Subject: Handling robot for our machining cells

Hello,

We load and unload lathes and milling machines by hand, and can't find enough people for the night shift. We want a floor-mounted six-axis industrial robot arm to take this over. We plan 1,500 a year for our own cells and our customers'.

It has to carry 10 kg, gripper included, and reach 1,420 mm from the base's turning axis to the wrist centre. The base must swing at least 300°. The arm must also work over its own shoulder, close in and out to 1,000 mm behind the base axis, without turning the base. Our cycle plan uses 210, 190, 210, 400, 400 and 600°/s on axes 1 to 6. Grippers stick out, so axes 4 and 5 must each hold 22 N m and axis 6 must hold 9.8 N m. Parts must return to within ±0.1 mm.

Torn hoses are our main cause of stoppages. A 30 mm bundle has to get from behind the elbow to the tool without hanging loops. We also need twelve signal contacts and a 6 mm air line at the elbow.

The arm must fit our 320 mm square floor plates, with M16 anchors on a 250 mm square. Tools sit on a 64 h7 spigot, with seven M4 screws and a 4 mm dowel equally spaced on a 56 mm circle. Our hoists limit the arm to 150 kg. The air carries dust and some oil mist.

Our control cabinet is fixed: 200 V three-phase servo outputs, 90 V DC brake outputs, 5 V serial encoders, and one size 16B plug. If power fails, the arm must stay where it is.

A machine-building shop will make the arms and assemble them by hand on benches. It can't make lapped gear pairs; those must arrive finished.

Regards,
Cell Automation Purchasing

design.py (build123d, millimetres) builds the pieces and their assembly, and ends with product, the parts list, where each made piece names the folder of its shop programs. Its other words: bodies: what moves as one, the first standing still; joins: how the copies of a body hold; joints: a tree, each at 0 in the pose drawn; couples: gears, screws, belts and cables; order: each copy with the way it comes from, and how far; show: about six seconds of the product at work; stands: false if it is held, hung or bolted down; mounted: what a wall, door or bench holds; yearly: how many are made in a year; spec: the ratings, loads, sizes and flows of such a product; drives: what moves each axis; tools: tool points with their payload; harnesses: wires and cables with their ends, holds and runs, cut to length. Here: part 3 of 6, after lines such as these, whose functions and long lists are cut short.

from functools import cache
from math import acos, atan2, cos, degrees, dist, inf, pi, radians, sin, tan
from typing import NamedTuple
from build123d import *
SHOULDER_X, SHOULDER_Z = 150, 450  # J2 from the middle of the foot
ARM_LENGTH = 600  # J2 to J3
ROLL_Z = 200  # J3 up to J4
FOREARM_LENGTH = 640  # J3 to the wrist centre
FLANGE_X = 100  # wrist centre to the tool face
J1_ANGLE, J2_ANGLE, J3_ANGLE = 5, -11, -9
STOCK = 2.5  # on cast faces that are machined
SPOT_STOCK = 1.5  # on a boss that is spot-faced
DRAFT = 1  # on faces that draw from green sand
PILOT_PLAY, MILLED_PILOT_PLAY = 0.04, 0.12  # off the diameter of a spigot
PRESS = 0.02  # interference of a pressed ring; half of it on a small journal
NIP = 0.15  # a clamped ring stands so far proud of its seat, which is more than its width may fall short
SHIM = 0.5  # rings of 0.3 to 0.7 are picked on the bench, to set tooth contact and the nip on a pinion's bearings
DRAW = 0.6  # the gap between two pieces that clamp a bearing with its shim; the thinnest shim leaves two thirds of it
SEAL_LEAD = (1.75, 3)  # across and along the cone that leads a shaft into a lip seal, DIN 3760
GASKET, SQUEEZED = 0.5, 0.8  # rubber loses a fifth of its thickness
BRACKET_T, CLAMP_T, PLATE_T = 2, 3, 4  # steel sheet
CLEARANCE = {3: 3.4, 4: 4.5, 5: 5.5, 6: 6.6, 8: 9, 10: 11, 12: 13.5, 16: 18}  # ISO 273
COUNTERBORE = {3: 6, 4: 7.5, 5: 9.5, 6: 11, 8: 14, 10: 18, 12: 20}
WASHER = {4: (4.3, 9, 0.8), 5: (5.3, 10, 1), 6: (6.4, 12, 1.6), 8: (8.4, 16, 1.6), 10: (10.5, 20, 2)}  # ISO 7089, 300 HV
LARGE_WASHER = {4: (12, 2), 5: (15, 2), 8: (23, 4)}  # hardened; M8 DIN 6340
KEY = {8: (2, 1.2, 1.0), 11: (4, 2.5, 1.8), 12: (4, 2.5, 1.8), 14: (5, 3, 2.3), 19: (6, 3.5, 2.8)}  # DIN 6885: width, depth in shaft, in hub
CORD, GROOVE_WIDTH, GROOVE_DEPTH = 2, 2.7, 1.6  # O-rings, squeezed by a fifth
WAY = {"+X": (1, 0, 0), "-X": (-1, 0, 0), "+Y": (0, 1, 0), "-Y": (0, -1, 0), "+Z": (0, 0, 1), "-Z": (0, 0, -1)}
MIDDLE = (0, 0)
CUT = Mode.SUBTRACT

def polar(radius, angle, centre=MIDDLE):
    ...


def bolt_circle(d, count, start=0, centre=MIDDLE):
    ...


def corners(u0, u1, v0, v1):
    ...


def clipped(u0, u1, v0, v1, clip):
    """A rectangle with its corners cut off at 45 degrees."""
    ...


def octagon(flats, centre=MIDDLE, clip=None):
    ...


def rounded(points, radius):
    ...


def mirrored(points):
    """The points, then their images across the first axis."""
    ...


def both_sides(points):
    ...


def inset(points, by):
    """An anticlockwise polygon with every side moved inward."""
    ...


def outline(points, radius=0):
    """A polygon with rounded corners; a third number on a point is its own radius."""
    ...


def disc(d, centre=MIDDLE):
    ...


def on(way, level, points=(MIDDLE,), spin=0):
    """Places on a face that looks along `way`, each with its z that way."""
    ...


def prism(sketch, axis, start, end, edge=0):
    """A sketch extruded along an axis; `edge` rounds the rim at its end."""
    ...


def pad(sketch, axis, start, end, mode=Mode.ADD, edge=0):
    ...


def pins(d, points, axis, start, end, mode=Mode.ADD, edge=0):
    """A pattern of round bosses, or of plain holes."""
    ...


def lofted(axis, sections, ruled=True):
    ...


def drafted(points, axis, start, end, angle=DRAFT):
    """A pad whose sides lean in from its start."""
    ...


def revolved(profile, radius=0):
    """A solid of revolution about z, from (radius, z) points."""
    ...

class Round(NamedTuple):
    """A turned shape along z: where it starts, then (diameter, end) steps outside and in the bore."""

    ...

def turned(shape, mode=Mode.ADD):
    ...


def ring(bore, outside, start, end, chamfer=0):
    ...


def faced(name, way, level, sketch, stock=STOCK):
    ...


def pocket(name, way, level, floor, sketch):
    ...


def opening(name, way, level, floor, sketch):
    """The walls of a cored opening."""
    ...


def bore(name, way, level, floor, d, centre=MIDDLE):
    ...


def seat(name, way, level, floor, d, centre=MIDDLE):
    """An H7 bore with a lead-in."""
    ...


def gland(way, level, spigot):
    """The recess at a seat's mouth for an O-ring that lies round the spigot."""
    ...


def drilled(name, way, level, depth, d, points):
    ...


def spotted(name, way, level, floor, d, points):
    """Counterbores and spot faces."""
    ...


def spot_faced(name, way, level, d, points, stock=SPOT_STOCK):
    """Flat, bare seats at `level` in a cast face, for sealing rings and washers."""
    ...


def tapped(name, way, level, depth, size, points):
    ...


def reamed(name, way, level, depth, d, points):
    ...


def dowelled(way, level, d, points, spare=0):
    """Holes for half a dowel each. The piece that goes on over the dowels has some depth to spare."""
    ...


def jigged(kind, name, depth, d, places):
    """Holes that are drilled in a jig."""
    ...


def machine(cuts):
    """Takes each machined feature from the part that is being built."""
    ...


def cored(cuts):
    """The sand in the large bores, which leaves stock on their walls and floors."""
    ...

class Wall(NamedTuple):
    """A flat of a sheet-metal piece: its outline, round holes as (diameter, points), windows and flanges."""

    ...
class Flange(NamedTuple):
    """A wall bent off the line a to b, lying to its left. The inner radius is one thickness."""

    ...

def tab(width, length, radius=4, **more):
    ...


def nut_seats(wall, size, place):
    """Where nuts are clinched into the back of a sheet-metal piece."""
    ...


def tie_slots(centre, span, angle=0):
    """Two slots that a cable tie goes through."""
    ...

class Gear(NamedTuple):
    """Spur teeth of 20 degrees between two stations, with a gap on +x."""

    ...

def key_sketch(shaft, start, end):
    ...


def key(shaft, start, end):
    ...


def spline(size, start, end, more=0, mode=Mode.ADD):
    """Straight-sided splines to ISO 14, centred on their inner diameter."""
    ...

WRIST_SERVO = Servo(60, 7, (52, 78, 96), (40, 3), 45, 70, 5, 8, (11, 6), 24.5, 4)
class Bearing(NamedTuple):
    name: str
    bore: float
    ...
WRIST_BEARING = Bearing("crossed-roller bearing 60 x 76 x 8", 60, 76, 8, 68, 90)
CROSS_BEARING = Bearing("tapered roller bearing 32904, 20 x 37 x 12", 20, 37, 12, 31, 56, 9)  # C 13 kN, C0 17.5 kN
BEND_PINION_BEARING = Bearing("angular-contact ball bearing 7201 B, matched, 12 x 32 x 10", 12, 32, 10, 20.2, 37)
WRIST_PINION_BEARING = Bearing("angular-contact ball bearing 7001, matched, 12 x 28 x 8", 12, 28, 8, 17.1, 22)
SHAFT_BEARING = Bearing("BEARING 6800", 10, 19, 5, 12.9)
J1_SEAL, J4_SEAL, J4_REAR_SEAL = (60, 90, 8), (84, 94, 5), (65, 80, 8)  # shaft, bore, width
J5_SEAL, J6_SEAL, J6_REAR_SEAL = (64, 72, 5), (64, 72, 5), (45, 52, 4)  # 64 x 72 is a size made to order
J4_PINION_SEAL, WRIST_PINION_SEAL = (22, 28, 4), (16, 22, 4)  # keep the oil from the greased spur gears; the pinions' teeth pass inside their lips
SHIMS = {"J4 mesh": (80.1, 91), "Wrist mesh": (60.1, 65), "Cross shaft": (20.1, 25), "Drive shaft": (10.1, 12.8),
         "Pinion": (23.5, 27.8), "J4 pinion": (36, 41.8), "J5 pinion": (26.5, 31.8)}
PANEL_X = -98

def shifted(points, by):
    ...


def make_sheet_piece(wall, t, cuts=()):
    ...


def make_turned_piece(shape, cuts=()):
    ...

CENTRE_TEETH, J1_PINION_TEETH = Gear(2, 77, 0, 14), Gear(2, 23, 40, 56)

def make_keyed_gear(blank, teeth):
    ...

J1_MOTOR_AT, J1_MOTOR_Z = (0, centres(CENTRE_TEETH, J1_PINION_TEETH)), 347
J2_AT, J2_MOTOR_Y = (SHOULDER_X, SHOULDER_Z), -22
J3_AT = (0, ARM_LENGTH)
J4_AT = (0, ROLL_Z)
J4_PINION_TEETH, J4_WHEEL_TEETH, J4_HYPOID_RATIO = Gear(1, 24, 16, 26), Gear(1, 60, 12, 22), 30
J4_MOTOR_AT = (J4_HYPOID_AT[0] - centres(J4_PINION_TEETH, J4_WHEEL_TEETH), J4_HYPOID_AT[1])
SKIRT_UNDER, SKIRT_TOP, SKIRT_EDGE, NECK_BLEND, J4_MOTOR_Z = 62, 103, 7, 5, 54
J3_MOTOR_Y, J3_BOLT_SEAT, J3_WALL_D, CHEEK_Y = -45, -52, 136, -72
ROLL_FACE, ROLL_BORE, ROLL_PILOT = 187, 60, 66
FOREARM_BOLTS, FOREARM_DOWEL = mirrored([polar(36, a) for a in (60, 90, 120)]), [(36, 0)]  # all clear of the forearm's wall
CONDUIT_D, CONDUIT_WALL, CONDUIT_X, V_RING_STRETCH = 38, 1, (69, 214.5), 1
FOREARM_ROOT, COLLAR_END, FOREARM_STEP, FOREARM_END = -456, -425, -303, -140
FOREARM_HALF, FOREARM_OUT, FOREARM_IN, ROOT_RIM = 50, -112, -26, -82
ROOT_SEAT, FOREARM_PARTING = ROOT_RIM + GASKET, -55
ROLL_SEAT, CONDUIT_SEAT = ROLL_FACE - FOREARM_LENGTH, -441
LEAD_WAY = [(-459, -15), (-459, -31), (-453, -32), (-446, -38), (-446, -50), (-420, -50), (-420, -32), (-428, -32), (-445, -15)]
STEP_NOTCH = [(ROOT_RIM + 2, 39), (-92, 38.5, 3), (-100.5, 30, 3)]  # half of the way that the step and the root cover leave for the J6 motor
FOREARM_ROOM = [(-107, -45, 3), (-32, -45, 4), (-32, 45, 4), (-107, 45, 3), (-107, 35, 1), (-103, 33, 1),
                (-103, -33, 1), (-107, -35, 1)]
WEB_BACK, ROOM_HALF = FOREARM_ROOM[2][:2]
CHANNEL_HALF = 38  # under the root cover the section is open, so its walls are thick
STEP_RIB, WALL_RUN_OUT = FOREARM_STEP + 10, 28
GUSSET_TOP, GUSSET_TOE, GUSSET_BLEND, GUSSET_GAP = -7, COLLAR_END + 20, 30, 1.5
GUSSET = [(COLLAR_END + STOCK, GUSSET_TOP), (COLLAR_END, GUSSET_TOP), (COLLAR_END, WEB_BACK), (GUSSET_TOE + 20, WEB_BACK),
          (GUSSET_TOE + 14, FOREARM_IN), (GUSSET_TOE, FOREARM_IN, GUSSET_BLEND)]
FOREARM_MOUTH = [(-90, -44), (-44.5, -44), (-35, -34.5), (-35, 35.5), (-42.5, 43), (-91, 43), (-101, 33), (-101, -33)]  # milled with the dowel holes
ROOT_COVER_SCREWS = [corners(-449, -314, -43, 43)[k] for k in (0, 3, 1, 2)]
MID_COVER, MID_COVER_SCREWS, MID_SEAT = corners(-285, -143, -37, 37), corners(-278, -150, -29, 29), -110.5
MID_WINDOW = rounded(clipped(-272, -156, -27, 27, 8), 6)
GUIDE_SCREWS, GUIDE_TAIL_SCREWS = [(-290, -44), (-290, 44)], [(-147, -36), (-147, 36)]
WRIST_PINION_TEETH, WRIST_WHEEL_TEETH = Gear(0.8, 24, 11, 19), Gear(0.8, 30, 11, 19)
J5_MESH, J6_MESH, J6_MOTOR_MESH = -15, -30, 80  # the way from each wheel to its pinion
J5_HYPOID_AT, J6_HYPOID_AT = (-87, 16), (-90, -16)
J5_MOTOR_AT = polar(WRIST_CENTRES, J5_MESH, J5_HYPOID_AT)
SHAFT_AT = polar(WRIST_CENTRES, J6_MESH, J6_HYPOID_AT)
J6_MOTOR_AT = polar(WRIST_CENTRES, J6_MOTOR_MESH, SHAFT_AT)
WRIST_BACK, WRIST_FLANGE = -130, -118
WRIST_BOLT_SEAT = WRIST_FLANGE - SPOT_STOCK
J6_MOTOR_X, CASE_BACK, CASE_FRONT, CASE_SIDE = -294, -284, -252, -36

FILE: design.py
# Two screws draw loose sleeves against the J6 gear case, wherever it stands; bonded into the wall, they then steady it
CASE_SCREWS, CASE_SLEEVE = [(-261, -15), (-261, 6)], (6.2, 10 - PILOT_PLAY, FOREARM_IN - CASE_SIDE)
CASE_MOTOR_SCREWS, PILLARS = WRIST_SERVO.bolts(J6_MOTOR_AT)[:2], WRIST_SERVO.bolts(J6_MOTOR_AT)[2:]
PILLAR_SPIGOT, PILLAR_SCREW_SEAT = (8, 3), WRIST_BACK - 3  # two pillars carry the J6 gear case on the motor plate
WRIST_BOLTS, WRIST_PLATE_SCREWS = [(-32, -43), (-32, 43)], [(-32, -29), (-32, 25)]

# The inner bolts bear on steel sleeves, which bring their heads back to within a key's length of the root cover; their ways are plugged
WRIST_INNER_BOLTS, MOUTH_BACK, WRIST_LUG, BOLT_SLEEVE = [(-102, -40), (-102, 40)], -152, -177, (5.3, 10, 60)
BOLT_WAYS = spotted("inner wrist bolt seats", "-X", FOREARM_STEP, WRIST_LUG, BOLT_SLEEVE[1] + 1, WRIST_INNER_BOLTS)
SHAFT_SEAT = SHAFT_BEARING.width + 1
WRIST_DOWELS = [(-30.5, -8), (-30.5, 12)]
FOREARM_BRACKET_SCREWS, FOREARM_TIE = [(-415, -2), (-402, -2)], (-416, -51, 11)
TEST_PORT = tapped("test port", "-Y", FOREARM_OUT, 14.5, 5, [(-299, 0)])
FOREARM_EQUIPMENT = jigged("tap", "equipment holes", 8, 5, on("-Z", -FOREARM_HALF - 1, [(x, FOREARM_PARTING) for x in (-405, -330)]))
FOREARM_CUTS = [
    faced("root face", "-X", FOREARM_ROOT, outline(corners(-86, 52, -52, 52))),
    seat("roll tube spigot", "-X", FOREARM_ROOT, ROLL_SEAT, J4_SEAL[0] + PILOT_PLAY),
    bore("cable way", "-X", ROLL_SEAT, CONDUIT_SEAT, ROLL_BORE),
    seat("conduit", "-X", CONDUIT_SEAT, COLLAR_END + STOCK + 0.5, CONDUIT_D + 0.2),
    drilled("forearm bolts", "-X", ROLL_SEAT, 31, CLEARANCE[6], FOREARM_BOLTS),
    dowelled("-X", ROLL_SEAT, 6, FOREARM_DOWEL, 1),
    BOLT_WAYS,
    pocket("collar face", "+Y", 50, GUSSET_TOP, outline(corners(COLLAR_END, COLLAR_END + 26, -63, 63), 11)),
    pocket("collar face between the gussets", "+Y", GUSSET_TOP, FOREARM_IN, outline(corners(COLLAR_END, COLLAR_END + 15, -44.5, 44.5), 7.25)),
    reamed("gear case sleeves", "+Y", FOREARM_IN, 9, 10, CASE_SCREWS),
    faced("wrist face", "+X", FOREARM_END, outline(corners(-114, -24, -52, 52))),
    opening("mouth", "+X", FOREARM_END, WRIST_LUG - SPOT_STOCK - STOCK, outline(FOREARM_MOUTH, 8.5)),
    tapped("wrist bolts", "+X", FOREARM_END, 15, 5, WRIST_BOLTS),
    drilled("inner wrist bolts", "+X", FOREARM_END, FOREARM_END - WRIST_LUG + 1, CLEARANCE[5], WRIST_INNER_BOLTS),
    reamed("dowels", "+X", FOREARM_END, 7, 4, WRIST_DOWELS),
    faced("root cover seat", "-Y", ROOT_SEAT, outline(corners(FOREARM_ROOT - 3, FOREARM_STEP, -52, 52))),
    pocket("side cover seat", "-Y", FOREARM_OUT, MID_SEAT, outline(inset(MID_COVER, -0.6), 5.6)),
    tapped("root cover screws", "-Y", ROOT_SEAT, 12, 5, ROOT_COVER_SCREWS),
    tapped("side cover screws", "-Y", MID_SEAT, 11.5, 5, MID_COVER_SCREWS),
    TEST_PORT,
    jigged("tap", "cable bracket screws", 8, 4, on("+Y", FOREARM_IN, FOREARM_BRACKET_SCREWS)),
    jigged("tap", "cable guide screws", 10.5, 4, on("+Y", FOREARM_IN, GUIDE_SCREWS)),
    jigged("tap", "guide tail screws", 14.5, 4, on("+Y", FOREARM_IN, GUIDE_TAIL_SCREWS)),
    FOREARM_EQUIPMENT,
]


def forearm_half(y):
    return FOREARM_HALF + 1 - abs(y - FOREARM_PARTING) * tan(radians(DRAFT))


def forearm_section():
    return outline(mirrored([(y, forearm_half(y), r) for y, r in ((FOREARM_IN, 2), (FOREARM_PARTING, 0), (FOREARM_OUT, 7))]))


@cache
def forearm_skin():
    with BuildPart() as part:
        pad(forearm_section(), "X", FOREARM_ROOT - STOCK, FOREARM_END + STOCK)
        pad(outline(corners(FOREARM_ROOT - 5, FOREARM_STEP, -55, 55)), "Y", ROOT_SEAT - STOCK, FOREARM_OUT, CUT)
        collar = outline(mirrored([(49, 21, 8), (20, forearm_half(20), 8), (-40, forearm_half(-40))]))
        pad(collar, "X", FOREARM_ROOT - STOCK, COLLAR_END + STOCK)
        between = outline(mirrored([(0, CHANNEL_HALF + 1), (FOREARM_IN, CHANNEL_HALF, 3)]))
        add((prism(collar, "X", COLLAR_END, FOREARM_STEP) & prism(outline(GUSSET), "Z", -60, 60)) - prism(between, "X", COLLAR_END, FOREARM_STEP))
    return part.part


def forearm_rooms():
    with BuildPart() as room:
        pad(outline(FOREARM_ROOM), "X", STEP_RIB, MOUTH_BACK)
        wall_ends = [(STEP_RIB, -ROOM_HALF, 3), (FOREARM_END, -ROOM_HALF), (FOREARM_END, ROOM_HALF),
                     (STEP_RIB + WALL_RUN_OUT, ROOM_HALF), (STEP_RIB, CHANNEL_HALF)]  # the lower one stops short of the J6 gear case
        pad(outline(wall_ends), "Y", FOREARM_OUT, FOREARM_IN, Mode.INTERSECT)
        pad(outline(corners(FOREARM_OUT, WEB_BACK, -CHANNEL_HALF, CHANNEL_HALF), 8), "X", COLLAR_END, STEP_RIB)
        for side in (-1, 1):  # lugs for the inner wrist bolts
            pad(outline([(-110, side * 21), (-110, side * 48), (-83, side * 48)]), "X", WRIST_LUG - SPOT_STOCK, MOUTH_BACK, CUT)
        pad(outline(corners(-100, -48, -36, 36), 6), "X", FOREARM_ROOT + 10, COLLAR_END)
        pad(outline(inset(FOREARM_MOUTH, STOCK), 6), "X", MOUTH_BACK, FOREARM_END + STOCK)
        pad(outline(MID_WINDOW), "Y", FOREARM_OUT, -100)
        pad(outline(LEAD_WAY), "Z", 3, 24)
        pad(outline(mirrored([(FOREARM_OUT, 50), (STEP_NOTCH[0][0], 50), *STEP_NOTCH])), "X", FOREARM_STEP, STEP_RIB, CUT)
        for x, z in GUIDE_SCREWS:
            pad(outline(corners(FOREARM_STEP, x + 5, z - 5, z + 5), 4), "Y", -39.5, -30, CUT)
        pins(11, WRIST_BOLTS, "X", MOUTH_BACK - 9, MOUTH_BACK, CUT)
        pad(disc(CONDUIT_D - 2 * STOCK), "X", ROLL_SEAT, COLLAR_END + STOCK + 1)
    return [room.part, *cored(FOREARM_CUTS)]


def make_forearm():
    with BuildPart() as part:
        add(forearm_skin())
        add(forearm_rooms(), mode=CUT)
        machine(FOREARM_CUTS)
    return part.part


BRACKET_BEND = FOREARM_TIE[2] - 2 * BRACKET_T
FOREARM_BRACKET = Wall([(-424, -8, 3), (-397, -8, 3), (-397, BRACKET_BEND), (-424, BRACKET_BEND)], [(CLEARANCE[4], FOREARM_BRACKET_SCREWS)],
                       flanges=[Flange((-424, BRACKET_BEND), (-397, BRACKET_BEND), 90, tab(27, 28, windows=tie_slots((9.5, 15), 11, 130)))])


def make_forearm_bracket():
    return make_sheet_piece(FOREARM_BRACKET, BRACKET_T)


# The dry forearm is closed all round: gaskets under both covers, flange sealant on the motor plate, a V-ring behind the conduit.
ROOT_COVER_WALL, ROOT_COVER_STOCK, ROOT_SCREW_SEATS = 3.5, 1.5, (-88, -102)
ROOT_COVER_ROWS = [(ROOT_RIM + ROOT_COVER_STOCK, -455, -304.1, 50), (-88, -454.5, -304.3, 49.7), (-102, -441, -304.7, 49), (FOREARM_OUT, -428, -306, 17)]  # y, back, front, half height


def root_cover_skin():
    with BuildPart() as part:
        add(lofted("Y", [(y, outline(corners(back, front, -half, half), 5)) for y, back, front, half in ROOT_COVER_ROWS]))
        for k, (x, z) in enumerate(ROOT_COVER_SCREWS):  # recesses for the screws' heads
            centre = (x + (6 if k > 1 else -6), z + (6 if z > 0 else -6))
            add(lofted("Y", [(ROOT_SCREW_SEATS[k // 2], outline(shifted(corners(-11, 11, -11, 11), centre), 5)),
                             (-116, outline(shifted(corners(-12.5, 12.5, -12.5, 12.5), centre), 6))]), mode=CUT)
    return part.part


def root_cover_rooms():
    """The hollow, and the notch in its front wall over the J6 motor."""
    rows = [(ROOT_RIM + 2, -451, -307.5, 46.5, 15), (-99.5, -438, -308.5, 45, 15), (FOREARM_OUT + ROOT_COVER_WALL, -426.5, -309.5, 16, 9)]
    return [lofted("Y", [(y, outline(clipped(back, front, -half, half, clip), 4)) for y, back, front, half, clip in rows]),
            prism(outline(mirrored(STEP_NOTCH)), "X", -330, FOREARM_STEP)]


ROOT_COVER_CUTS = [faced("sealing face", "+Y", ROOT_RIM, outline(corners(-457, -302, -52, 52)), ROOT_COVER_STOCK),
                   drilled("screws", "+Y", ROOT_RIM, 21, CLEARANCE[5], ROOT_COVER_SCREWS)]


def make_root_cover():
    with BuildPart() as part:
        add(root_cover_skin())
        add(root_cover_rooms(), mode=CUT)
        machine(ROOT_COVER_CUTS)
    return part.part


ROOT_GASKET = Wall(mirrored([(-446, 34), (-435, 45), (-324, 45), (-317, 38), (FOREARM_STEP, 38), (FOREARM_STEP, 50), (-455, 50, 5)]),
                   [(CLEARANCE[5], ROOT_COVER_SCREWS)])
STEP_SEAL, STEP_SEAL_T = Wall(mirrored([*STEP_NOTCH[:0:-1], (ROOT_RIM, 39), (ROOT_RIM, 48), (-101, 48), (-105.5, 32)])), 2


def make_root_gasket():
    return make_sheet_piece(ROOT_GASKET, GASKET)


def make_step_seal():
    return make_sheet_piece(STEP_SEAL, STEP_SEAL_T)


MOTOR_COVER = Wall(rounded(MID_COVER, 5), [(CLEARANCE[5], MID_COVER_SCREWS)])
MOTOR_COVER_GASKET = MOTOR_COVER._replace(windows=[outline(MID_WINDOW)])


def make_motor_cover():
    return make_sheet_piece(MOTOR_COVER, BRACKET_T)


def make_motor_cover_gasket():
    return make_sheet_piece(MOTOR_COVER_GASKET, GASKET)


# The guide carries the tool's cables from the conduit along the open side of the forearm.
GUIDE_START, GUIDE_MOUTH, GUIDE_WALL, GUIDE_BOSS = COLLAR_END + 0.6, -230, 3, 15
GUIDE_SEAM, SEAM_DEPTH = -298, 0.7
GUIDE_ROWS = [(GUIDE_START, 49, 21, 20), (GUIDE_MOUTH, 35, 31, 17)]  # x, crest, its half height, shoulder


def guide_tunnel(wall):
    sections = []
    for x, crest, flat, shoulder in GUIDE_ROWS:
        side = [(crest - wall, flat - 0.4 * wall, 8 - wall), (shoulder - 0.4 * wall, FOREARM_HALF - 0.9 - wall, 8 - wall),
                (FOREARM_IN - bool(wall), FOREARM_HALF - wall)]
        sections.append((x, outline(mirrored(side))))
    return lofted("X", sections)


def cable_guide_skin():
    with BuildPart() as part:
        add(guide_tunnel(0))
        seam = both_sides([(0.4, FOREARM_IN), (1.1, 52)])
        add(prism(outline(shifted(seam, (GUIDE_SEAM, 0))), "Z", -60, 60) - guide_tunnel(SEAM_DEPTH), mode=CUT)
        ends = [(GUIDE_START, FOREARM_IN), (GUIDE_MOUTH, FOREARM_IN), (GUIDE_MOUTH - 4, 52), (GUIDE_START + 1.5, 52)]
        pad(outline(ends), "Z", -60, 60, Mode.INTERSECT)
        pad(outline(mirrored([(FOREARM_END - 0.5, FOREARM_HALF - 0.2, 3), (GUIDE_MOUTH - 0.1, FOREARM_HALF - 0.2)])),
            "Y", FOREARM_IN, FOREARM_IN + GUIDE_WALL)
        for side in (-1, 1):
            web = [(GUIDE_MOUTH - 5, FOREARM_IN), (GUIDE_MOUTH + 12, FOREARM_IN), (GUIDE_MOUTH - 5, FOREARM_IN + 14)]
            pad(outline(web), "Z", side * (FOREARM_HALF - GUIDE_WALL + 0.1), side * (FOREARM_HALF - 0.4))
        for x, z in GUIDE_SCREWS:
            centre = (x, z + (5 if z > 0 else -5))
            add(lofted("Y", [(GUIDE_BOSS, outline(shifted(corners(-4, 4, -9, 9), centre), 3.9)),
                             (50, outline(shifted(corners(-5, 5, -10, 10), centre), 4.9))]), mode=CUT)
    return part.part


def cable_guide_room():
    with BuildPart() as room:
        add(guide_tunnel(GUIDE_WALL))
        pad(outline(GUSSET).translate((0, GUSSET_GAP)), "Z", -60, 60)
        for x, z in GUIDE_SCREWS:
            centre = (x, z + (5 if z > 0 else -5))
            add(lofted("Y", [(FOREARM_IN - 1, outline(shifted(corners(-4.6, 4.6, -9.6, 9.6), centre), 4.5)),
                             (50, outline(shifted(corners(-7, 7, -12, 12), centre), 6.9))]), mode=CUT)
            add(lofted("Y", [(y, outline(shifted(corners(-half, half, -half, half), (x, z)), 2.4))
                             for y, half in ((FOREARM_IN - 1, 3.2), (GUIDE_BOSS - GUIDE_WALL, 2.8))]))
    return room.part


CABLE_GUIDE_CUTS = [jigged("drill", "screws", 42, CLEARANCE[4], on("-Y", FOREARM_IN, GUIDE_SCREWS)),
                    jigged("drill", "tail screws", 4, CLEARANCE[4], on("-Y", FOREARM_IN, GUIDE_TAIL_SCREWS))]


def make_cable_guide():
    with BuildPart() as part:
        add(cable_guide_skin())
        add(cable_guide_room(), mode=CUT)
        machine(CABLE_GUIDE_CUTS)
    return part.part


WRIST_PLATE_CUTS = [
    seat("J5 motor pilot", "-X", FOREARM_END, FOREARM_END + 4, WRIST_SERVO.pilot[0], J5_MOTOR_AT),
    bore("J5 pinion", "-X", FOREARM_END + 4, WRIST_BACK + 0.5, 24, J5_MOTOR_AT),
    seat("drive shaft bearing", "-X", FOREARM_END, FOREARM_END + SHAFT_SEAT, SHAFT_BEARING.outside - PRESS / 2, SHAFT_AT),
    bore("drive shaft", "-X", FOREARM_END + SHAFT_SEAT, WRIST_BACK + 0.5, 16, SHAFT_AT),
    tapped("J5 motor screws", "-X", FOREARM_END, 12, 5, WRIST_SERVO.bolts(J5_MOTOR_AT)),
    drilled("wrist bolts", "-X", FOREARM_END, 11, CLEARANCE[5], WRIST_BOLTS + WRIST_INNER_BOLTS),
    tapped("plate screws", "-X", FOREARM_END, 12, 5, WRIST_PLATE_SCREWS),
    reamed("dowels", "-X", FOREARM_END, 11, 4, WRIST_DOWELS),
    reamed("pillars", "-X", FOREARM_END, *PILLAR_SPIGOT[::-1], PILLARS),
    drilled("pillar screws", "-X", FOREARM_END, 11, CLEARANCE[5], PILLARS),
    spotted("pillar screw heads", "+X", WRIST_BACK, PILLAR_SCREW_SEAT, 10, PILLARS),
]


def make_wrist_motor_plate():
    with BuildPart() as part:
        pad(forearm_section(), "X", FOREARM_END, WRIST_BACK)
        machine(WRIST_PLATE_CUTS)
    return part.part


CASE_OUTLINE = [(-89.5, -42.5, 7.5), (-46.5, -42.5, 7.5), (CASE_SIDE, -32, 3), (CASE_SIDE, 26, 3), (-99, 26, 3), (-99, -33, 7.5)]  # 2.5 clear of all cast walls
GEAR_CASE_CUTS = [
    pocket("gear room", "-X", CASE_BACK, CASE_FRONT - 8, outline([(-85.5, -40.4), (-56.5, -40.4), (-54, 8), (-83, 8)], 13)),
    bore("drive shaft", "-X", CASE_FRONT - 8, CASE_FRONT - 4, 16, SHAFT_AT),
    tapped("motor screws", "-X", CASE_BACK, 11, 5, CASE_MOTOR_SCREWS),
    reamed("dowels", "-X", CASE_BACK, 7, 4, [(-92, -5), (-47, -5)]),
    drilled("pillar bolts", "-X", CASE_BACK, CASE_FRONT - CASE_BACK + 1, CLEARANCE[5], PILLARS),
    seat("drive shaft bearing", "+X", CASE_FRONT, CASE_FRONT - SHAFT_SEAT, SHAFT_BEARING.outside, SHAFT_AT),  # this one floats
    reamed("pillars", "+X", CASE_FRONT, *PILLAR_SPIGOT[::-1], PILLARS),
    jigged("tap", "side screws", 12, 5, on("+Y", CASE_SIDE, CASE_SCREWS)),
]
CASE_DOWELS = GEAR_CASE_CUTS[3].at
LID_PAD, LID_BACK = WRIST_SERVO.face(J6_MOTOR_AT), STEP_RIB + 3  # only the motor's seat reaches into the step's rib
CASE_LID_CUTS = [
    seat("J6 motor pilot", "-X", J6_MOTOR_X, J6_MOTOR_X + 4, WRIST_SERVO.pilot[0], J6_MOTOR_AT),
    bore("J6 pinion", "-X", J6_MOTOR_X + 4, CASE_BACK + 0.5, 24, J6_MOTOR_AT),
    drilled("motor screws", "-X", J6_MOTOR_X, 11, CLEARANCE[5], WRIST_SERVO.bolts(J6_MOTOR_AT)),
    reamed("dowels", "+X", CASE_BACK, 4, 4, CASE_DOWELS),
]


def make_gear_case():
    with BuildPart() as part:
        pad(outline(CASE_OUTLINE), "X", CASE_BACK, CASE_FRONT)
        machine(GEAR_CASE_CUTS)
    return part.part


def make_gear_case_lid():
    with BuildPart() as part:
        pad(outline(CASE_OUTLINE), "X", LID_BACK, CASE_BACK)
        pad(LID_PAD, "X", J6_MOTOR_X, LID_BACK)
        machine(CASE_LID_CUTS)
    return part.part


PILLAR = Round(CASE_FRONT - PILLAR_SPIGOT[1] + 0.2, [(PILLAR_SPIGOT[0] - PRESS, CASE_FRONT), (13, FOREARM_END),
                                                     (PILLAR_SPIGOT[0] - PRESS, FOREARM_END + PILLAR_SPIGOT[1] - 0.2)], chamfer=0.3)
PILLAR_CUTS = [jigged("tap", "ends", 16, 5, on("-Z", PILLAR.start) + on("+Z", PILLAR.end))]


def make_pillar():
    return make_turned_piece(PILLAR, PILLAR_CUTS)


def wrist_blank(teeth, hub):
    return Round(0, [(hub, teeth.start), (teeth.tip, teeth.end)], [(WRIST_SERVO.shaft, teeth.end)], 0.3)


WRIST_PINION, WRIST_WHEEL = wrist_blank(WRIST_PINION_TEETH, 12.8), wrist_blank(WRIST_WHEEL_TEETH, 15)
GEAR_SEAT = WRIST_WHEEL.end - 0.5  # a shaft ends short of its gear, so that the screw clamps
SHAFT_SHOULDERS = (CASE_FRONT - SHAFT_SEAT, FOREARM_END + SHAFT_SEAT)  # the gears clamp the bearings' inner rings
DRIVE_SHAFT = Round(SHAFT_SHOULDERS[0] - GEAR_SEAT,
                    [(8, SHAFT_SHOULDERS[0] + 0.1), (10, SHAFT_SHOULDERS[0] + SHIM + SHAFT_BEARING.width), (12.5, SHAFT_SHOULDERS[1] - SHAFT_BEARING.width),
                     (10, SHAFT_SHOULDERS[1] - 0.3), (8, SHAFT_SHOULDERS[1] + GEAR_SEAT)], chamfer=0.3)
SHAFT_KEY, SHAFT_KEYS = 8, (SHAFT_SHOULDERS[0] - 10, SHAFT_SHOULDERS[1] + 2)
DRIVE_SHAFT_CUTS = [*[pocket("keyseat", "+X", 4, 4 - KEY[8][1], key_sketch(8, z, z + SHAFT_KEY)) for z in SHAFT_KEYS],
                    jigged("tap", "shaft ends", 9, 4, on("-Z", DRIVE_SHAFT.start) + on("+Z", DRIVE_SHAFT.end))]
HYPOID_BACK, HYPOID_SPACING, HYPOID_SEAL_FLOOR = -104, 30, -47.5
WRIST_RETAINER_X = HYPOID_BACK - SHIM
WRIST_ROOM_END = WRIST_RETAINER_X + NIP


class Cartridge(NamedTuple):
    """A wrist pinion in two bearings, back to back with spacers of one length between them."""

    at: tuple
    bearing: Bearing
    toe: float

    @property
    def front(self):
        return HYPOID_BACK + self.bearing.width + HYPOID_SPACING

    @property
    def shoulder(self):
        return self.front + self.bearing.width


J5_CARTRIDGE = Cartridge(J5_HYPOID_AT, BEND_PINION_BEARING, -29)  # its toe ends 3 short of the J6 ring
J6_CARTRIDGE = Cartridge(J6_HYPOID_AT, WRIST_PINION_BEARING, -12)
CARTRIDGES = (J5_CARTRIDGE, J6_CARTRIDGE)
WRIST_INNER_SPACER, WRIST_OUTER_SPACER, J5_OUTER_SPACER = (ring(*size, 0, HYPOID_SPACING, 0.2)
                                                           for size in ((12.1, 16), (24, 27.9), (27, 31.9)))
RETAINER_SCREWS = [(-100, -0.5), (-83.5, -33.5), (-77.5, -2), (-82, 36)]
WRIST_RETAINER = Wall([(-105.5, -28, 9), (-79, -42, 4), (-73.5, -18, 8), (-69, 20, 8), (-77, 41.5, 4), (-88, 41.5, 6), (-105.5, 26, 9)],
                      [(SHIMS["J5 pinion"][0], [J5_HYPOID_AT]), (SHIMS["Pinion"][0], [J6_HYPOID_AT]), (CLEARANCE[4], RETAINER_SCREWS)])
WRIST_HYPOID_THREAD = tapped("shaft end", "-Z", HYPOID_BACK - GEAR_SEAT, 9, 4, [MIDDLE])


@cache
def make_wrist_pinion():
    return make_keyed_gear(WRIST_PINION, WRIST_PINION_TEETH)


@cache
def make_wrist_wheel():
    return make_keyed_gear(WRIST_WHEEL, WRIST_WHEEL_TEETH)


def make_drive_shaft():
    return make_turned_piece(DRIVE_SHAFT, DRIVE_SHAFT_CUTS)


def make_key(shaft, start, end):
    with BuildPart() as part:
        key(shaft, start, end)
    return part.part


def make_wrist_inner_spacer():
    return make_turned_piece(WRIST_INNER_SPACER)


def make_wrist_outer_spacer():
    return make_turned_piece(WRIST_OUTER_SPACER)


def make_j5_outer_spacer():
    return make_turned_piece(J5_OUTER_SPACER)


def make_wrist_retainer():
    return make_sheet_piece(WRIST_RETAINER, PLATE_T)


def make_wrist_hypoid(cartridge):
    start, tip = WRIST_HYPOID_THREAD.level, cartridge.toe
    with BuildPart() as part:
        turned(Round(start, [(8, HYPOID_BACK + 0.3), (cartridge.bearing.journal, cartridge.shoulder),
                             (WRIST_PINION_SEAL[0], HYPOID_SEAL_FLOOR + SEAL_LEAD[1])], chamfer=0.3, cone="+Z"))
        add(revolved([(0, HYPOID_SEAL_FLOOR), (5.25, HYPOID_SEAL_FLOOR), (5.25, tip - 13), (5.8, tip - 13), (5.8, tip - 10), (4.8, tip), (0, tip)]))
        key(8, start + 3, start + 15)
        machine([WRIST_HYPOID_THREAD])
    return part.part


# ---------------------------------------------------------------- Wrist housing and J5
WRIST_INNER, SIDE_SEAT, SIDE_COVER_T = -56, -106, 5
J5_BEARING_Y = (-64, -72)
BATH_FLOOR = J5_BEARING_Y[1] + NIP
WRIST_NOSE = mirrored([(56.5, 21.6, 10), (18, 60), (-150, 60)])
WRIST_PLAN = [(-140, -120), (-70, -120), (-70, FOREARM_OUT), (-64, SIDE_SEAT - STOCK), (60, SIDE_SEAT - STOCK), (60, WRIST_INNER + STOCK),
              (-82, WRIST_INNER + STOCK), (-104, -42), (WRIST_FLANGE, -42), (WRIST_FLANGE, -20), (-140, -20)]
WRIST_RIB = [(WRIST_FLANGE - 1, -28, 19), (-110, -28, 19), (-81, -55, 26)]  # x, crest, half height
WRIST_GEAR_ROOM = [(-106, -29), (-84, -41), (-58, -41), (-52, 22), (-76, 43), (-88, 43), (-106, 27)]
SIDE_COVER = rounded(mirrored([(55, 21), (26, FOREARM_HALF), (-31, FOREARM_HALF), (-57, 24)]), 10)
SIDE_COVER_SCREWS = mirrored([(48, 19), (23, 45), (-29, 43), (-46, 28)])
WRIST_PLUGS, WRIST_GLASS_AT = [(-33, 0), (40, 0), (23, 32), (23, -32)], (-1, 31)
CLAMP_RING_SCREWS = bolt_circle(83, 12, 0)
WRIST_HOUSING_CUTS = [
    faced("cover seat", "-Y", SIDE_SEAT, outline(corners(-64, 57, -52, 52))),
    bore("oil bath", "-Y", SIDE_SEAT, BATH_FLOOR, 91),
    seat("J5 bearing", "-Y", BATH_FLOOR, J5_BEARING_Y[0], WRIST_BEARING.outside),
    bore("J5 hub", "-Y", J5_BEARING_Y[0], -56, 70),  # the seal is smaller than the bearing, so 8 mm of metal back its shoulder
    tapped("cover screws", "-Y", SIDE_SEAT, 8, 4, SIDE_COVER_SCREWS),
    faced("inner face", "+Y", WRIST_INNER, outline(corners(-82, 57, -52, 52))),
    seat("J5 seal", "+Y", WRIST_INNER, -62, J5_SEAL[1]),
    faced("back face", "-X", WRIST_BACK, outline(corners(-114, -24, -52, 52))),
    pocket("spur gear room", "-X", WRIST_BACK, WRIST_ROOM_END, outline(WRIST_GEAR_ROOM, 9)),
    *[seat("pinion bearings", "-X", WRIST_ROOM_END, pinion.shoulder + SHIM, pinion.bearing.outside, pinion.at) for pinion in CARTRIDGES],
    *[seat("pinion seal", "-X", pinion.shoulder + SHIM, HYPOID_SEAL_FLOOR, WRIST_PINION_SEAL[1], pinion.at) for pinion in CARTRIDGES],
    spotted("pinion heads", "-X", HYPOID_SEAL_FLOOR, -35, 18, [J5_HYPOID_AT, J6_HYPOID_AT]),
    drilled("wrist bolts", "-X", WRIST_BACK, 12.5, CLEARANCE[5], WRIST_BOLTS + WRIST_PLATE_SCREWS),
    tapped("inner wrist bolts", "-X", WRIST_BACK, 15, 5, WRIST_INNER_BOLTS),
    reamed("dowels", "-X", WRIST_BACK, 8, 4, WRIST_DOWELS),
    tapped("retainer screws", "-X", WRIST_ROOM_END, 10, 4, RETAINER_SCREWS),
    spot_faced("wrist bolt seats", "+X", WRIST_BOLT_SEAT, WASHER[5][1] + 3, WRIST_BOLTS),
    spotted("plate screw seats", "+X", -98, WRIST_BOLT_SEAT, WASHER[5][1] + 3, WRIST_PLATE_SCREWS),
    jigged("tap", "clamp ring screws", 6.5, 3, on("-Y", BATH_FLOOR, CLAMP_RING_SCREWS)),
]


@cache
def wrist_housing_skin():
    with BuildPart() as part:
        pad(forearm_section(), "X", WRIST_BACK - STOCK, 60)
        add(drafted(WRIST_NOSE, "Y", -20, -120), mode=Mode.INTERSECT)
        pad(outline(WRIST_PLAN), "Z", -60, 60, Mode.INTERSECT)
        add(lofted("X", [(x, outline(mirrored([(crest, half - 3, 4), (-64, half + 4)]))) for x, crest, half in WRIST_RIB]))
        fillet(part.edges(Select.NEW), 3)
    return part.part


def wrist_housing_rooms():
    return [*cored(WRIST_HOUSING_CUTS),
            prism(outline(inset(WRIST_GEAR_ROOM, STOCK), 7), "X", WRIST_BACK - STOCK - 1, WRIST_ROOM_END - STOCK, edge=3)]


def make_wrist_housing():
    with BuildPart() as part:
        add(wrist_housing_skin())
        add(wrist_housing_rooms(), mode=CUT)
        machine(WRIST_HOUSING_CUTS)
    return part.part


SIDE_COVER_Y = SIDE_SEAT - SQUEEZED * GASKET - SIDE_COVER_T
WRIST_PLUG_SEAT = SIDE_COVER_Y + 0.5
SIDE_COVER_CUTS = [spotted("screw heads", "-Y", SIDE_COVER_Y, SIDE_COVER_Y + 2, COUNTERBORE[4], SIDE_COVER_SCREWS),
                   drilled("screws", "-Y", SIDE_COVER_Y, 6, CLEARANCE[4], SIDE_COVER_SCREWS),
                   spotted("oil plug seats", "-Y", SIDE_COVER_Y, WRIST_PLUG_SEAT, 14, WRIST_PLUGS),
                   tapped("oil plugs", "-Y", WRIST_PLUG_SEAT, 6.5, 6, WRIST_PLUGS),
                   tapped("sight glass", "-Y", SIDE_COVER_Y, 8, 20, [WRIST_GLASS_AT])]
SIDE_GASKET = Wall(SIDE_COVER, [(91, [MIDDLE]), (CLEARANCE[4], SIDE_COVER_SCREWS)])


def make_side_cover():
    with BuildPart() as part:
        pad(outline(SIDE_COVER), "Y", SIDE_COVER_Y, SIDE_COVER_Y + SIDE_COVER_T)
        machine(SIDE_COVER_CUTS)
    return part.part


def make_side_gasket():
    return make_sheet_piece(SIDE_GASKET, GASKET)


# The round pieces on J5 have their z along -y, from the wrist centre.
HUB_BACK, HUB_FACE, HUB_NOSE, CROSS_SEAT = 44, 49, 76, CROSS_BEARING.outside - PRESS
HUB_SPIGOT, J5_RING_PILOT, J5_RING_BACK, J5_RING_END = 74, 42, SHIM - J5_BEARING_Y[1], 71
# The cross shaft's bearings stand back to back on a shoulder in the hub; the spacer between their cones is ground to give the preload
CROSS_SHOULDER = (HUB_BACK + CROSS_BEARING.width, HUB_NOSE - CROSS_BEARING.width)
CROSS_SPACER = ring(20.1, 25, 0, CROSS_SHOULDER[1] - CROSS_SHOULDER[0], 0.2)
TILT_SCREWS = [polar(49, 67.5 + 45 * k) for k in range(6)]
J5_RING_SCREWS, TILT_DOWEL = bolt_circle(52, 8, 22.5), [polar(48, 22.5)]
J5_HUB = Round(HUB_BACK, [(HUB_SPIGOT - MILLED_PILOT_PLAY, HUB_FACE), (110, 55), (J5_SEAL[0], -J5_BEARING_Y[0]),
                          (WRIST_BEARING.bore, J5_RING_END - DRAW), (J5_RING_PILOT - PILOT_PLAY, HUB_NOSE)],
               [(CROSS_SEAT, CROSS_SHOULDER[0]), (33, CROSS_SHOULDER[1]), (CROSS_SEAT, HUB_NOSE)], 0.3)
J5_HUB_CUTS = [tapped("ring gear screws", "+Z", J5_RING_END - DRAW, 9, 4, J5_RING_SCREWS),
               tapped("tilting housing screws", "-Z", HUB_FACE, 7.5, 4, TILT_SCREWS), dowelled("-Z", HUB_FACE, 4, TILT_DOWEL)]
TILT_PLATE = outline(octagon(2 * FOREARM_HALF), 8)
CLAMP_RING, CLAMP_SCREW_SEAT = ring(72, 90.8, -J5_BEARING_Y[1], 76, 0.2), 74.2
CLAMP_RING_CUTS = [spotted("screw heads", "+Z", CLAMP_RING.end, CLAMP_SCREW_SEAT, COUNTERBORE[3], CLAMP_RING_SCREWS),
                   drilled("screws", "+Z", CLAMP_SCREW_SEAT, 2.5, CLEARANCE[3], CLAMP_RING_SCREWS)]
J5_RING_SEAT, J6_RING_D, J6_RING_FACE, J6_RING_HUB = 75, 57, 84, 93
CROSS_SPLINE = (6, 16, 20, 4)  # a light press on flanks and core, so without play

CROSS_SHAFT_THREAD = tapped("shaft end", "+Z", J6_RING_HUB - 1, 18, 8, [MIDDLE])
BEVEL_TEETH = Gear(1.5, 46, 30.5, 34.5)  # on a pitch cone of 45 degrees, from toe to heel


def make_j5_hub():
    with BuildPart() as part:
        turned(J5_HUB)
        pad(TILT_PLATE, "Z", J5_HUB.start, J5_HUB.end, Mode.INTERSECT)
        machine(J5_HUB_CUTS)
    return part.part


def make_clamp_ring():
    return make_turned_piece(CLAMP_RING, CLAMP_RING_CUTS)


def make_cross_spacer():
    return make_turned_piece(CROSS_SPACER)


def make_j5_ring_gear():
    with BuildPart() as part:
        turned(Round(J5_RING_END, [(WRIST_BEARING.bore - MILLED_PILOT_PLAY, J5_RING_BACK), (66, 76.6), (86, 81)], [(J5_RING_PILOT, 79), (62, 81)], 0.3))
        pins(CLEARANCE[4], J5_RING_SCREWS, "Z", J5_RING_END, J5_RING_SEAT, CUT)
        pins(COUNTERBORE[4], J5_RING_SCREWS, "Z", J5_RING_SEAT, 79, CUT)
    return part.part


def make_j6_ring_gear():
    with BuildPart() as part:
        turned(Round(HUB_NOSE + SHIM, [(25, 79.6), (J6_RING_D, J6_RING_FACE), (27, J6_RING_HUB)], chamfer=0.3))
        spline(CROSS_SPLINE, HUB_NOSE, J6_RING_HUB, mode=CUT)
    return part.part


def on_bevel(station, height):
    """(radius, z) of a place so many modules above the pitch cone. The teeth taper to the wrist centre."""
    rise = height * BEVEL_TEETH.module * sin(pi / 4) * station / BEVEL_TEETH.end
    return station + rise, station - rise


def bevel_gear(bore):
    """The head of a mitre gear with straight teeth of 20 degrees, with a gap on +x."""
    module, teeth, toe, heel = BEVEL_TEETH
    add(revolved([(bore / 2, 33), (28, 33), on_bevel(toe, 1), on_bevel(heel, 1), (32, 37), (31, 41), (bore / 2, 41)]))
    pitch, pressure = teeth / 2 / cos(pi / 4), radians(20)  # the spur gear on the back cone, in modules

    def flank(station, height, side):
        roll = acos(pitch * cos(pressure) / (pitch + height))
        half = (pitch + height) * ((pi / 4 + BEVEL_TEETH.backlash / module / 2) / pitch + tan(roll) - roll - tan(pressure) + pressure)
        r, z = on_bevel(station, height)
        return r, side * half * module * station / heel, z

    sections = []
    for station in (toe - 1, heel + 1):
        left, right = ([flank(station, height, side) for height in (-1.25, 0, 1.2)] for side in (1, -1))
        sections.append(Wire([Edge.make_three_point_arc(*left), Edge.make_line(left[2], right[2]),
                              Edge.make_three_point_arc(*right[::-1]), Edge.make_line(right[0], left[0])]))
    gap = Solid.make_loft(sections, ruled=True)
    add([Rot(0, 0, 360 * k / teeth) * gap for k in range(teeth)], mode=CUT)


def make_cross_bevel():
    with BuildPart() as part:
        bevel_gear(0)
        turned(Round(40, [(25, HUB_BACK - SHIM), (CROSS_BEARING.bore, HUB_NOSE - 0.5)], chamfer=0.3))
        spline(CROSS_SPLINE, HUB_NOSE - 1, CROSS_SHAFT_THREAD.level, PRESS / 2)
        machine([CROSS_SHAFT_THREAD])
    return part.part


# ---------------------------------------------------------------- Tilting housing and J6
TILT_SCREW_SEAT, TILT_HUMP, TILT_BACK, TILT_COLLAR, TILT_FRONT = -39, -23.5, 23.5, 44, 56
TILT_PLATE_Y = TILT_SCREW_SEAT + SPOT_STOCK
J6_SPIGOT, BEVEL_FLOOR, WEAR_RING_RIM = 72, 29, (23, 25)
J6_BEARING_X, J6_CAP_X, FLANGE_BORE = 74, 82, 40
J6_SCREWS, FLANGE_SCREWS = bolt_circle(85, 8, 22.5), bolt_circle(49, 8, 22.5)
TILT_PLUGS, TILT_SMALL_PLUGS = mirrored([(-41, -43)]), mirrored([(-44.5, -33)])
TILT_RIB, TILT_RIBS = corners(28, TILT_COLLAR + 5, -15, 15), (("Y", 51), ("Z", -48), ("Z", 48))  # behind the collar
TILT_CUTS = [
    faced("hub face", "-Y", -HUB_FACE, outline(corners(-52, TILT_FRONT + 4, -52, 52))),
    gland("-Y", -HUB_FACE, HUB_SPIGOT),
    seat("hub spigot", "-Y", GROOVE_DEPTH - HUB_FACE, -BEVEL_FLOOR, HUB_SPIGOT),
    drilled("hub screws", "-Y", -HUB_FACE, HUB_FACE + TILT_PLATE_Y + 0.5, CLEARANCE[4], TILT_SCREWS),
    dowelled("-Y", -HUB_FACE, 4, TILT_DOWEL, 1),
    faced("J6 face", "+X", TILT_FRONT, outline(corners(-54, 54, -52, 52))),
    gland("+X", TILT_FRONT, J6_SPIGOT),
    seat("J6 spigot", "+X", TILT_FRONT - GROOVE_DEPTH, BEVEL_FLOOR, J6_SPIGOT),
    seat("rear seal", "+X", BEVEL_FLOOR, WEAR_RING_RIM[0], J6_REAR_SEAL[1]),
    seat("wear ring", "+X", WEAR_RING_RIM[0], 17, 46),
    tapped("J6 screws", "+X", TILT_FRONT, 7, 3, J6_SCREWS),
    tapped("equipment holes", "+X", TILT_FRONT, 8, 5, TILT_PLUGS),
    spotted("hub screw seats", "+Y", TILT_HUMP, TILT_SCREW_SEAT, WASHER[4][1] + 3, TILT_SCREWS),
    jigged("tap", "small equipment holes", 7, 4, on("+X", TILT_FRONT, TILT_SMALL_PLUGS)),
]


@cache
def tilting_housing_skin():
    collar = mirrored([(52, 22, 14), (24, FOREARM_HALF, 14), (-HUB_FACE - STOCK, FOREARM_HALF)])
    with BuildPart() as part:
        pad(TILT_PLATE, "Y", -HUB_FACE - STOCK, TILT_PLATE_Y)
        pad(outline(corners(0, TILT_FRONT, -FOREARM_HALF, FOREARM_HALF)), "Y", -HUB_FACE - STOCK, TILT_PLATE_Y)
        hump = lofted("Y", [(y, outline(mirrored([(46, half, 5), (-0.45 * half, half, 10), (-half, 0.45 * half, 10)])))
                            for y, half in ((TILT_PLATE_Y - 1, 41), (TILT_HUMP, 40))])
        add(hump.fillet(3, hump.faces().sort_by(Axis.Y)[-1].edges()))
        pad(outline(collar), "X", TILT_COLLAR, TILT_FRONT + STOCK)
        for axis, crest in TILT_RIBS:
            pad(outline(TILT_RIB, 4), axis, crest / 2, crest, edge=2)
        add(on("+X", 0)[0] * revolved([(0, 20), (28, 20), (31, TILT_BACK), (39, TILT_BACK, 3), (43, 31, 5), (46, TILT_COLLAR + 1), (0, TILT_COLLAR + 1)]))
    return part.part


def tilting_housing_rooms():
    return cored(TILT_CUTS)


def make_tilting_housing():
    with BuildPart() as part:
        add(tilting_housing_skin())
        add(tilting_housing_rooms(), mode=CUT)
        machine(TILT_CUTS)
    return part.part


# The round pieces on J6 have their z along the axis, from the wrist centre.
# The cap nips the outer ring, and its rim draws down onto the housing. An O-ring lies round the ring, inside the screws
CAP_NIP, CAP_CORD, CAP_RECESS = 0.1, 1.5, 80
J6_HOUSING_END, CAP_RECESS_FLOOR = J6_CAP_X - CAP_NIP, J6_CAP_X - SQUEEZED * CAP_CORD
J6_HOUSING = Round(TILT_FRONT - 6, [(J6_SPIGOT - PILOT_PLAY, TILT_FRONT), (94, 64), (92, J6_HOUSING_END)],
                   [(66, 66), (71, J6_BEARING_X), (WRIST_BEARING.outside, CAP_RECESS_FLOOR), (CAP_RECESS, J6_HOUSING_END)], 0.3)
J6_HOUSING_CUTS = [drilled("screws", "+Z", J6_HOUSING_END, 27, CLEARANCE[3], J6_SCREWS)]
J6_CAP = Round(J6_CAP_X, [(92, 85), (77, 90)], [(70, 84.5), (J6_SEAL[1], 90)])
J6_CAP_CUTS = [drilled("screws", "-Z", J6_CAP_X, 3.5, CLEARANCE[3], J6_SCREWS)]
FLANGE_JOINT, FLANGE_SCREW_SEAT, FLANGE_O_RING = 79, 92, 55
TOOL_FLANGE = Round(FLANGE_JOINT, [(WRIST_BEARING.bore, J6_CAP_X), (J6_SEAL[0], FLANGE_X)], [(FLANGE_BORE, FLANGE_X)])
TOOL_DOWEL = polar(28, 90)
TOOL_FLANGE_CUTS = [  # tool face: a 64 h7 spigot, M4 and a 4 H7 dowel on a circle of 56
    spotted("gear screw heads", "+Z", FLANGE_X, FLANGE_SCREW_SEAT, COUNTERBORE[3], FLANGE_SCREWS),
    drilled("gear screws", "+Z", FLANGE_SCREW_SEAT, 14.5, CLEARANCE[3], FLANGE_SCREWS),
    tapped("tool screws", "+Z", FLANGE_X, 8, 4, [polar(28, a) for a in (0, 45, 135, 180, 225, 270, 315)]),
    reamed("tool dowel", "+Z", FLANGE_X, 6, 4, [TOOL_DOWEL]),
]
WEAR_RING = Round(18, [(45.9, WEAR_RING_RIM[0]), (51.8, WEAR_RING_RIM[1])], [(FLANGE_BORE - 1, 24), (44, WEAR_RING_RIM[1])], 0.3)  # the rear seal holds its rim
FLANGE_BEVEL_THREADS = tapped("flange screws", "+Z", FLANGE_JOINT - DRAW, 8, 3, FLANGE_SCREWS)


def make_j6_housing():
    return make_turned_piece(J6_HOUSING, J6_HOUSING_CUTS)


def make_j6_cap():
    return make_turned_piece(J6_CAP, J6_CAP_CUTS)


def make_tool_flange():
    return make_turned_piece(TOOL_FLANGE, TOOL_FLANGE_CUTS)


def make_wear_ring():
    return make_turned_piece(WEAR_RING)


def make_flange_bevel():
    with BuildPart() as part:
        bevel_gear(44)
        turned(Round(24.4, [(J6_REAR_SEAL[0], 34), (56, 68), (65, J6_BEARING_X - SHIM), (WRIST_BEARING.bore, FLANGE_JOINT - GROOVE_DEPTH),
                            (WRIST_BEARING.bore - 2 * GROOVE_WIDTH, FLANGE_JOINT - DRAW)], [(FLANGE_BORE, FLANGE_JOINT - DRAW)], 0.3, cone="-Z"))
        machine([FLANGE_BEVEL_THREADS])
    return part.part


# ---------------------------------------------------------------- Where each copy sits, in the order of assembly
BASE = Location()
TURRET = Rot(0, 0, J1_ANGLE)
ARM = TURRET * Pos(SHOULDER_X, 0, SHOULDER_Z) * Rot(0, J2_ANGLE, 0)
ELBOW = ARM * Pos(0, 0, ARM_LENGTH) * Rot(0, -J3_ANGLE, 0)
WRIST = ELBOW * Pos(FOREARM_LENGTH, 0, ROLL_Z)
FRAME = {"base": BASE, **dict.fromkeys(("turret", "centre gear", "J1 rotor", "J2 rotor"), TURRET), "upper arm": ARM,
         **dict.fromkeys(("elbow", "J3 rotor", "J4 rotor", "J4 pinion"), ELBOW),
         **dict.fromkeys(("forearm", "J5 rotor", "J5 pinion", "J6 rotor", "drive shaft", "J6 pinion", "wrist", "cross shaft", "flange"), WRIST)}
AT, PLACE, BODY, JOINS = {}, {}, {}, []


def point(frame, *p):
    return list((frame * Pos(*p)).position)


def heading(frame, way):
    return list(((frame * Pos(*WAY.get(way, way))).position - frame.position).normalized())


def fit(piece, body, places=(BASE,), frame=None):
    """Sets copies of a piece on a body, and gives their names."""
    names = []
    for place in places:
        AT.setdefault(piece, []).append((frame or FRAME[body]) * place)
        names.append(f"{piece}-{len(AT[piece])}")
        PLACE[names[-1]], BODY[names[-1]] = AT[piece][-1], body
    return names


def joined(copies, other, how="press"):
    JOINS.extend([copy, other, how] for copy in copies if other)
    return copies


def fit_bearing(piece, places, inner, outer, frame=None, onto=None, into=None):
    """Both rings of a bearing, each on its body. A ring is tight on its shaft or in its warmed seat, or else it slides in and is clamped."""
    return [name for side, body, tight in (("inner", inner, onto), ("outer", outer, into))
            for name in joined(fit(f"{piece} {side} ring", body, places, frame), tight)]


def first(copies):
    return {"put": copies}


def put(copies, travel=60, way=None):
    """A step. The copies come from their own +z, or along `way` in their link."""
    return {"put": copies, "from": heading(FRAME[BODY[copies[0]]] if way else PLACE[copies[0]], way or "+Z"), "travel": travel}


def each(copies, travel=30):
    return [put([copy], travel) for copy in copies]


def group(name, frame, way, travel, steps):
    return [{"group": name, "steps": steps}, {"put": ["@" + name], "from": heading(frame, way), "travel": travel}]


def in_groove(places, down=1):
    return [place * Pos(0, 0, -down * GROOVE_DEPTH / 2) for place in places]


def end_screw(size, body, place, washer=None):
    """The washer and screw that hold a gear on its shaft."""
    return [put(fit(washer or f"Gear washer M{size}", body, [place]), 30),
            put(fit(f"Gear screw M{size}", body, [place * Pos(0, 0, LARGE_WASHER[size][1])]), 40)]


def bolts(piece, size, body, places, travel):
    """Bolts on hardened washers, which keep their heads from sinking into the aluminium."""
    return [put(fit(f"Washer M{size}", body, places), travel),
            put(fit(piece, body, [place * Pos(0, 0, WASHER[size][2]) for place in places]), travel)]


def dowels(holes, copy, piece=None):
    """The dowels that clock the next piece, pressed to the floor of their holes in this copy."""
    places = [place * Pos(0, 0, -holes.depth) for place in holes.places]
    return put(joined(fit(piece or f"Dowel {holes.d}", BODY[copy], places, PLACE[copy]), copy), 40)


def diamond_dowel(hole, copy, pilot=MIDDLE, piece="Dowel 6"):
    """The pin that clocks a piece on its pilot. A keyed press nose sets it with its relief toward the pilot's axis."""
    (mouth,), (middle,) = hole.places, on(hole.way, hole.level, [pilot])
    place = Plane(mouth.position, middle.position - mouth.position, WAY[hole.way]).location * Pos(0, 0, -hole.depth)
    return put(joined(fit(piece, BODY[copy], [place], PLACE[copy]), copy), 40)


def dowel_pair(holes, copy, piece=None):
    """A round dowel that locates the next piece, and a diamond pin that clocks it."""
    locating, clocking = (holes._replace(at=[at]) for at in holes.at)
    return [dowels(locating, copy, piece), diamond_dowel(clocking, copy, holes.at[0], f"Diamond dowel {holes.d}")]


def with_clinch_nuts(piece, body, place, wall, size, way, travel):
    """A sheet-metal piece that comes with nuts in its tabs."""
    copy, = fit(piece, body, [place])
    nuts = joined(fit(f"Clinch nut M{size}", body, nut_seats(wall, size, place)), copy)  # the sheet flows into their knurled shanks
    return group(piece.lower(), FRAME[body], way, travel, [first([copy]), *each(nuts, 15)])


def motor(size, body, rotor, place, sockets, key_at=0, encoder_at=0):
    case, encoder = ([place * Rot(0, 0, sockets + turn)] for turn in (0, encoder_at))
    return [first([*fit(f"{size} motor stator", body, case), *fit(f"{size} motor brake", body, case),
                   *fit(f"{size} motor encoder", body, encoder), *fit(f"{size} motor rotor", rotor, [place * Rot(0, 0, key_at)])]),
            put(fit(f"{size} motor O-ring", body, in_groove([place])))]


def half_pitch(gear):
    return 180 / gear.teeth


J1_MOTOR, = on("-Z", J1_MOTOR_Z, [J1_MOTOR_AT])
J2_MOTOR, = on("-Y", J2_MOTOR_Y, [J2_AT])
J3_MOTOR, = on("-Y", J3_MOTOR_Y)
J4_MOTOR, = on("+Z", J4_MOTOR_Z, [J4_MOTOR_AT])
J5_MOTOR, = on("+X", FOREARM_END, [J5_MOTOR_AT])
J6_MOTOR, = on("+X", J6_MOTOR_X, [J6_MOTOR_AT])
J2_ON_ARM, J3_ON_ARM = ARM * on("-Y", J2_MOTOR_Y)[0], ARM * on("-Y", J3_MOTOR_Y, [J3_AT])[0]
ON_J4, ON_J5, ON_J6 = ELBOW * on("+X", 0, [J4_AT])[0], WRIST * on("-Y", 0)[0], WRIST * on("+X", 0)[0]
J1_KEY, J4_KEY = 90 + half_pitch(J1_PINION_TEETH), half_pitch(J4_PINION_TEETH)
J5_KEY, SHAFT_KEY_AT = (mesh + 180 + half_pitch(WRIST_PINION_TEETH) for mesh in (J5_MESH, J6_MESH))
WRIST_SPUR_RATIO = WRIST_WHEEL_TEETH.teeth / WRIST_PINION_TEETH.teeth
J6_KEY = J6_MOTOR_MESH + 180 + half_pitch(WRIST_PINION_TEETH) - (SHAFT_KEY_AT - J6_MOTOR_MESH) * WRIST_SPUR_RATIO
PANEL_OUT, RING_TERMINAL = PANEL_X - PLATE_T, 1
ANCHOR_WASHER, ANCHOR_TOP = 3, 60  # the anchors go on into the floor, which their nuts draw against
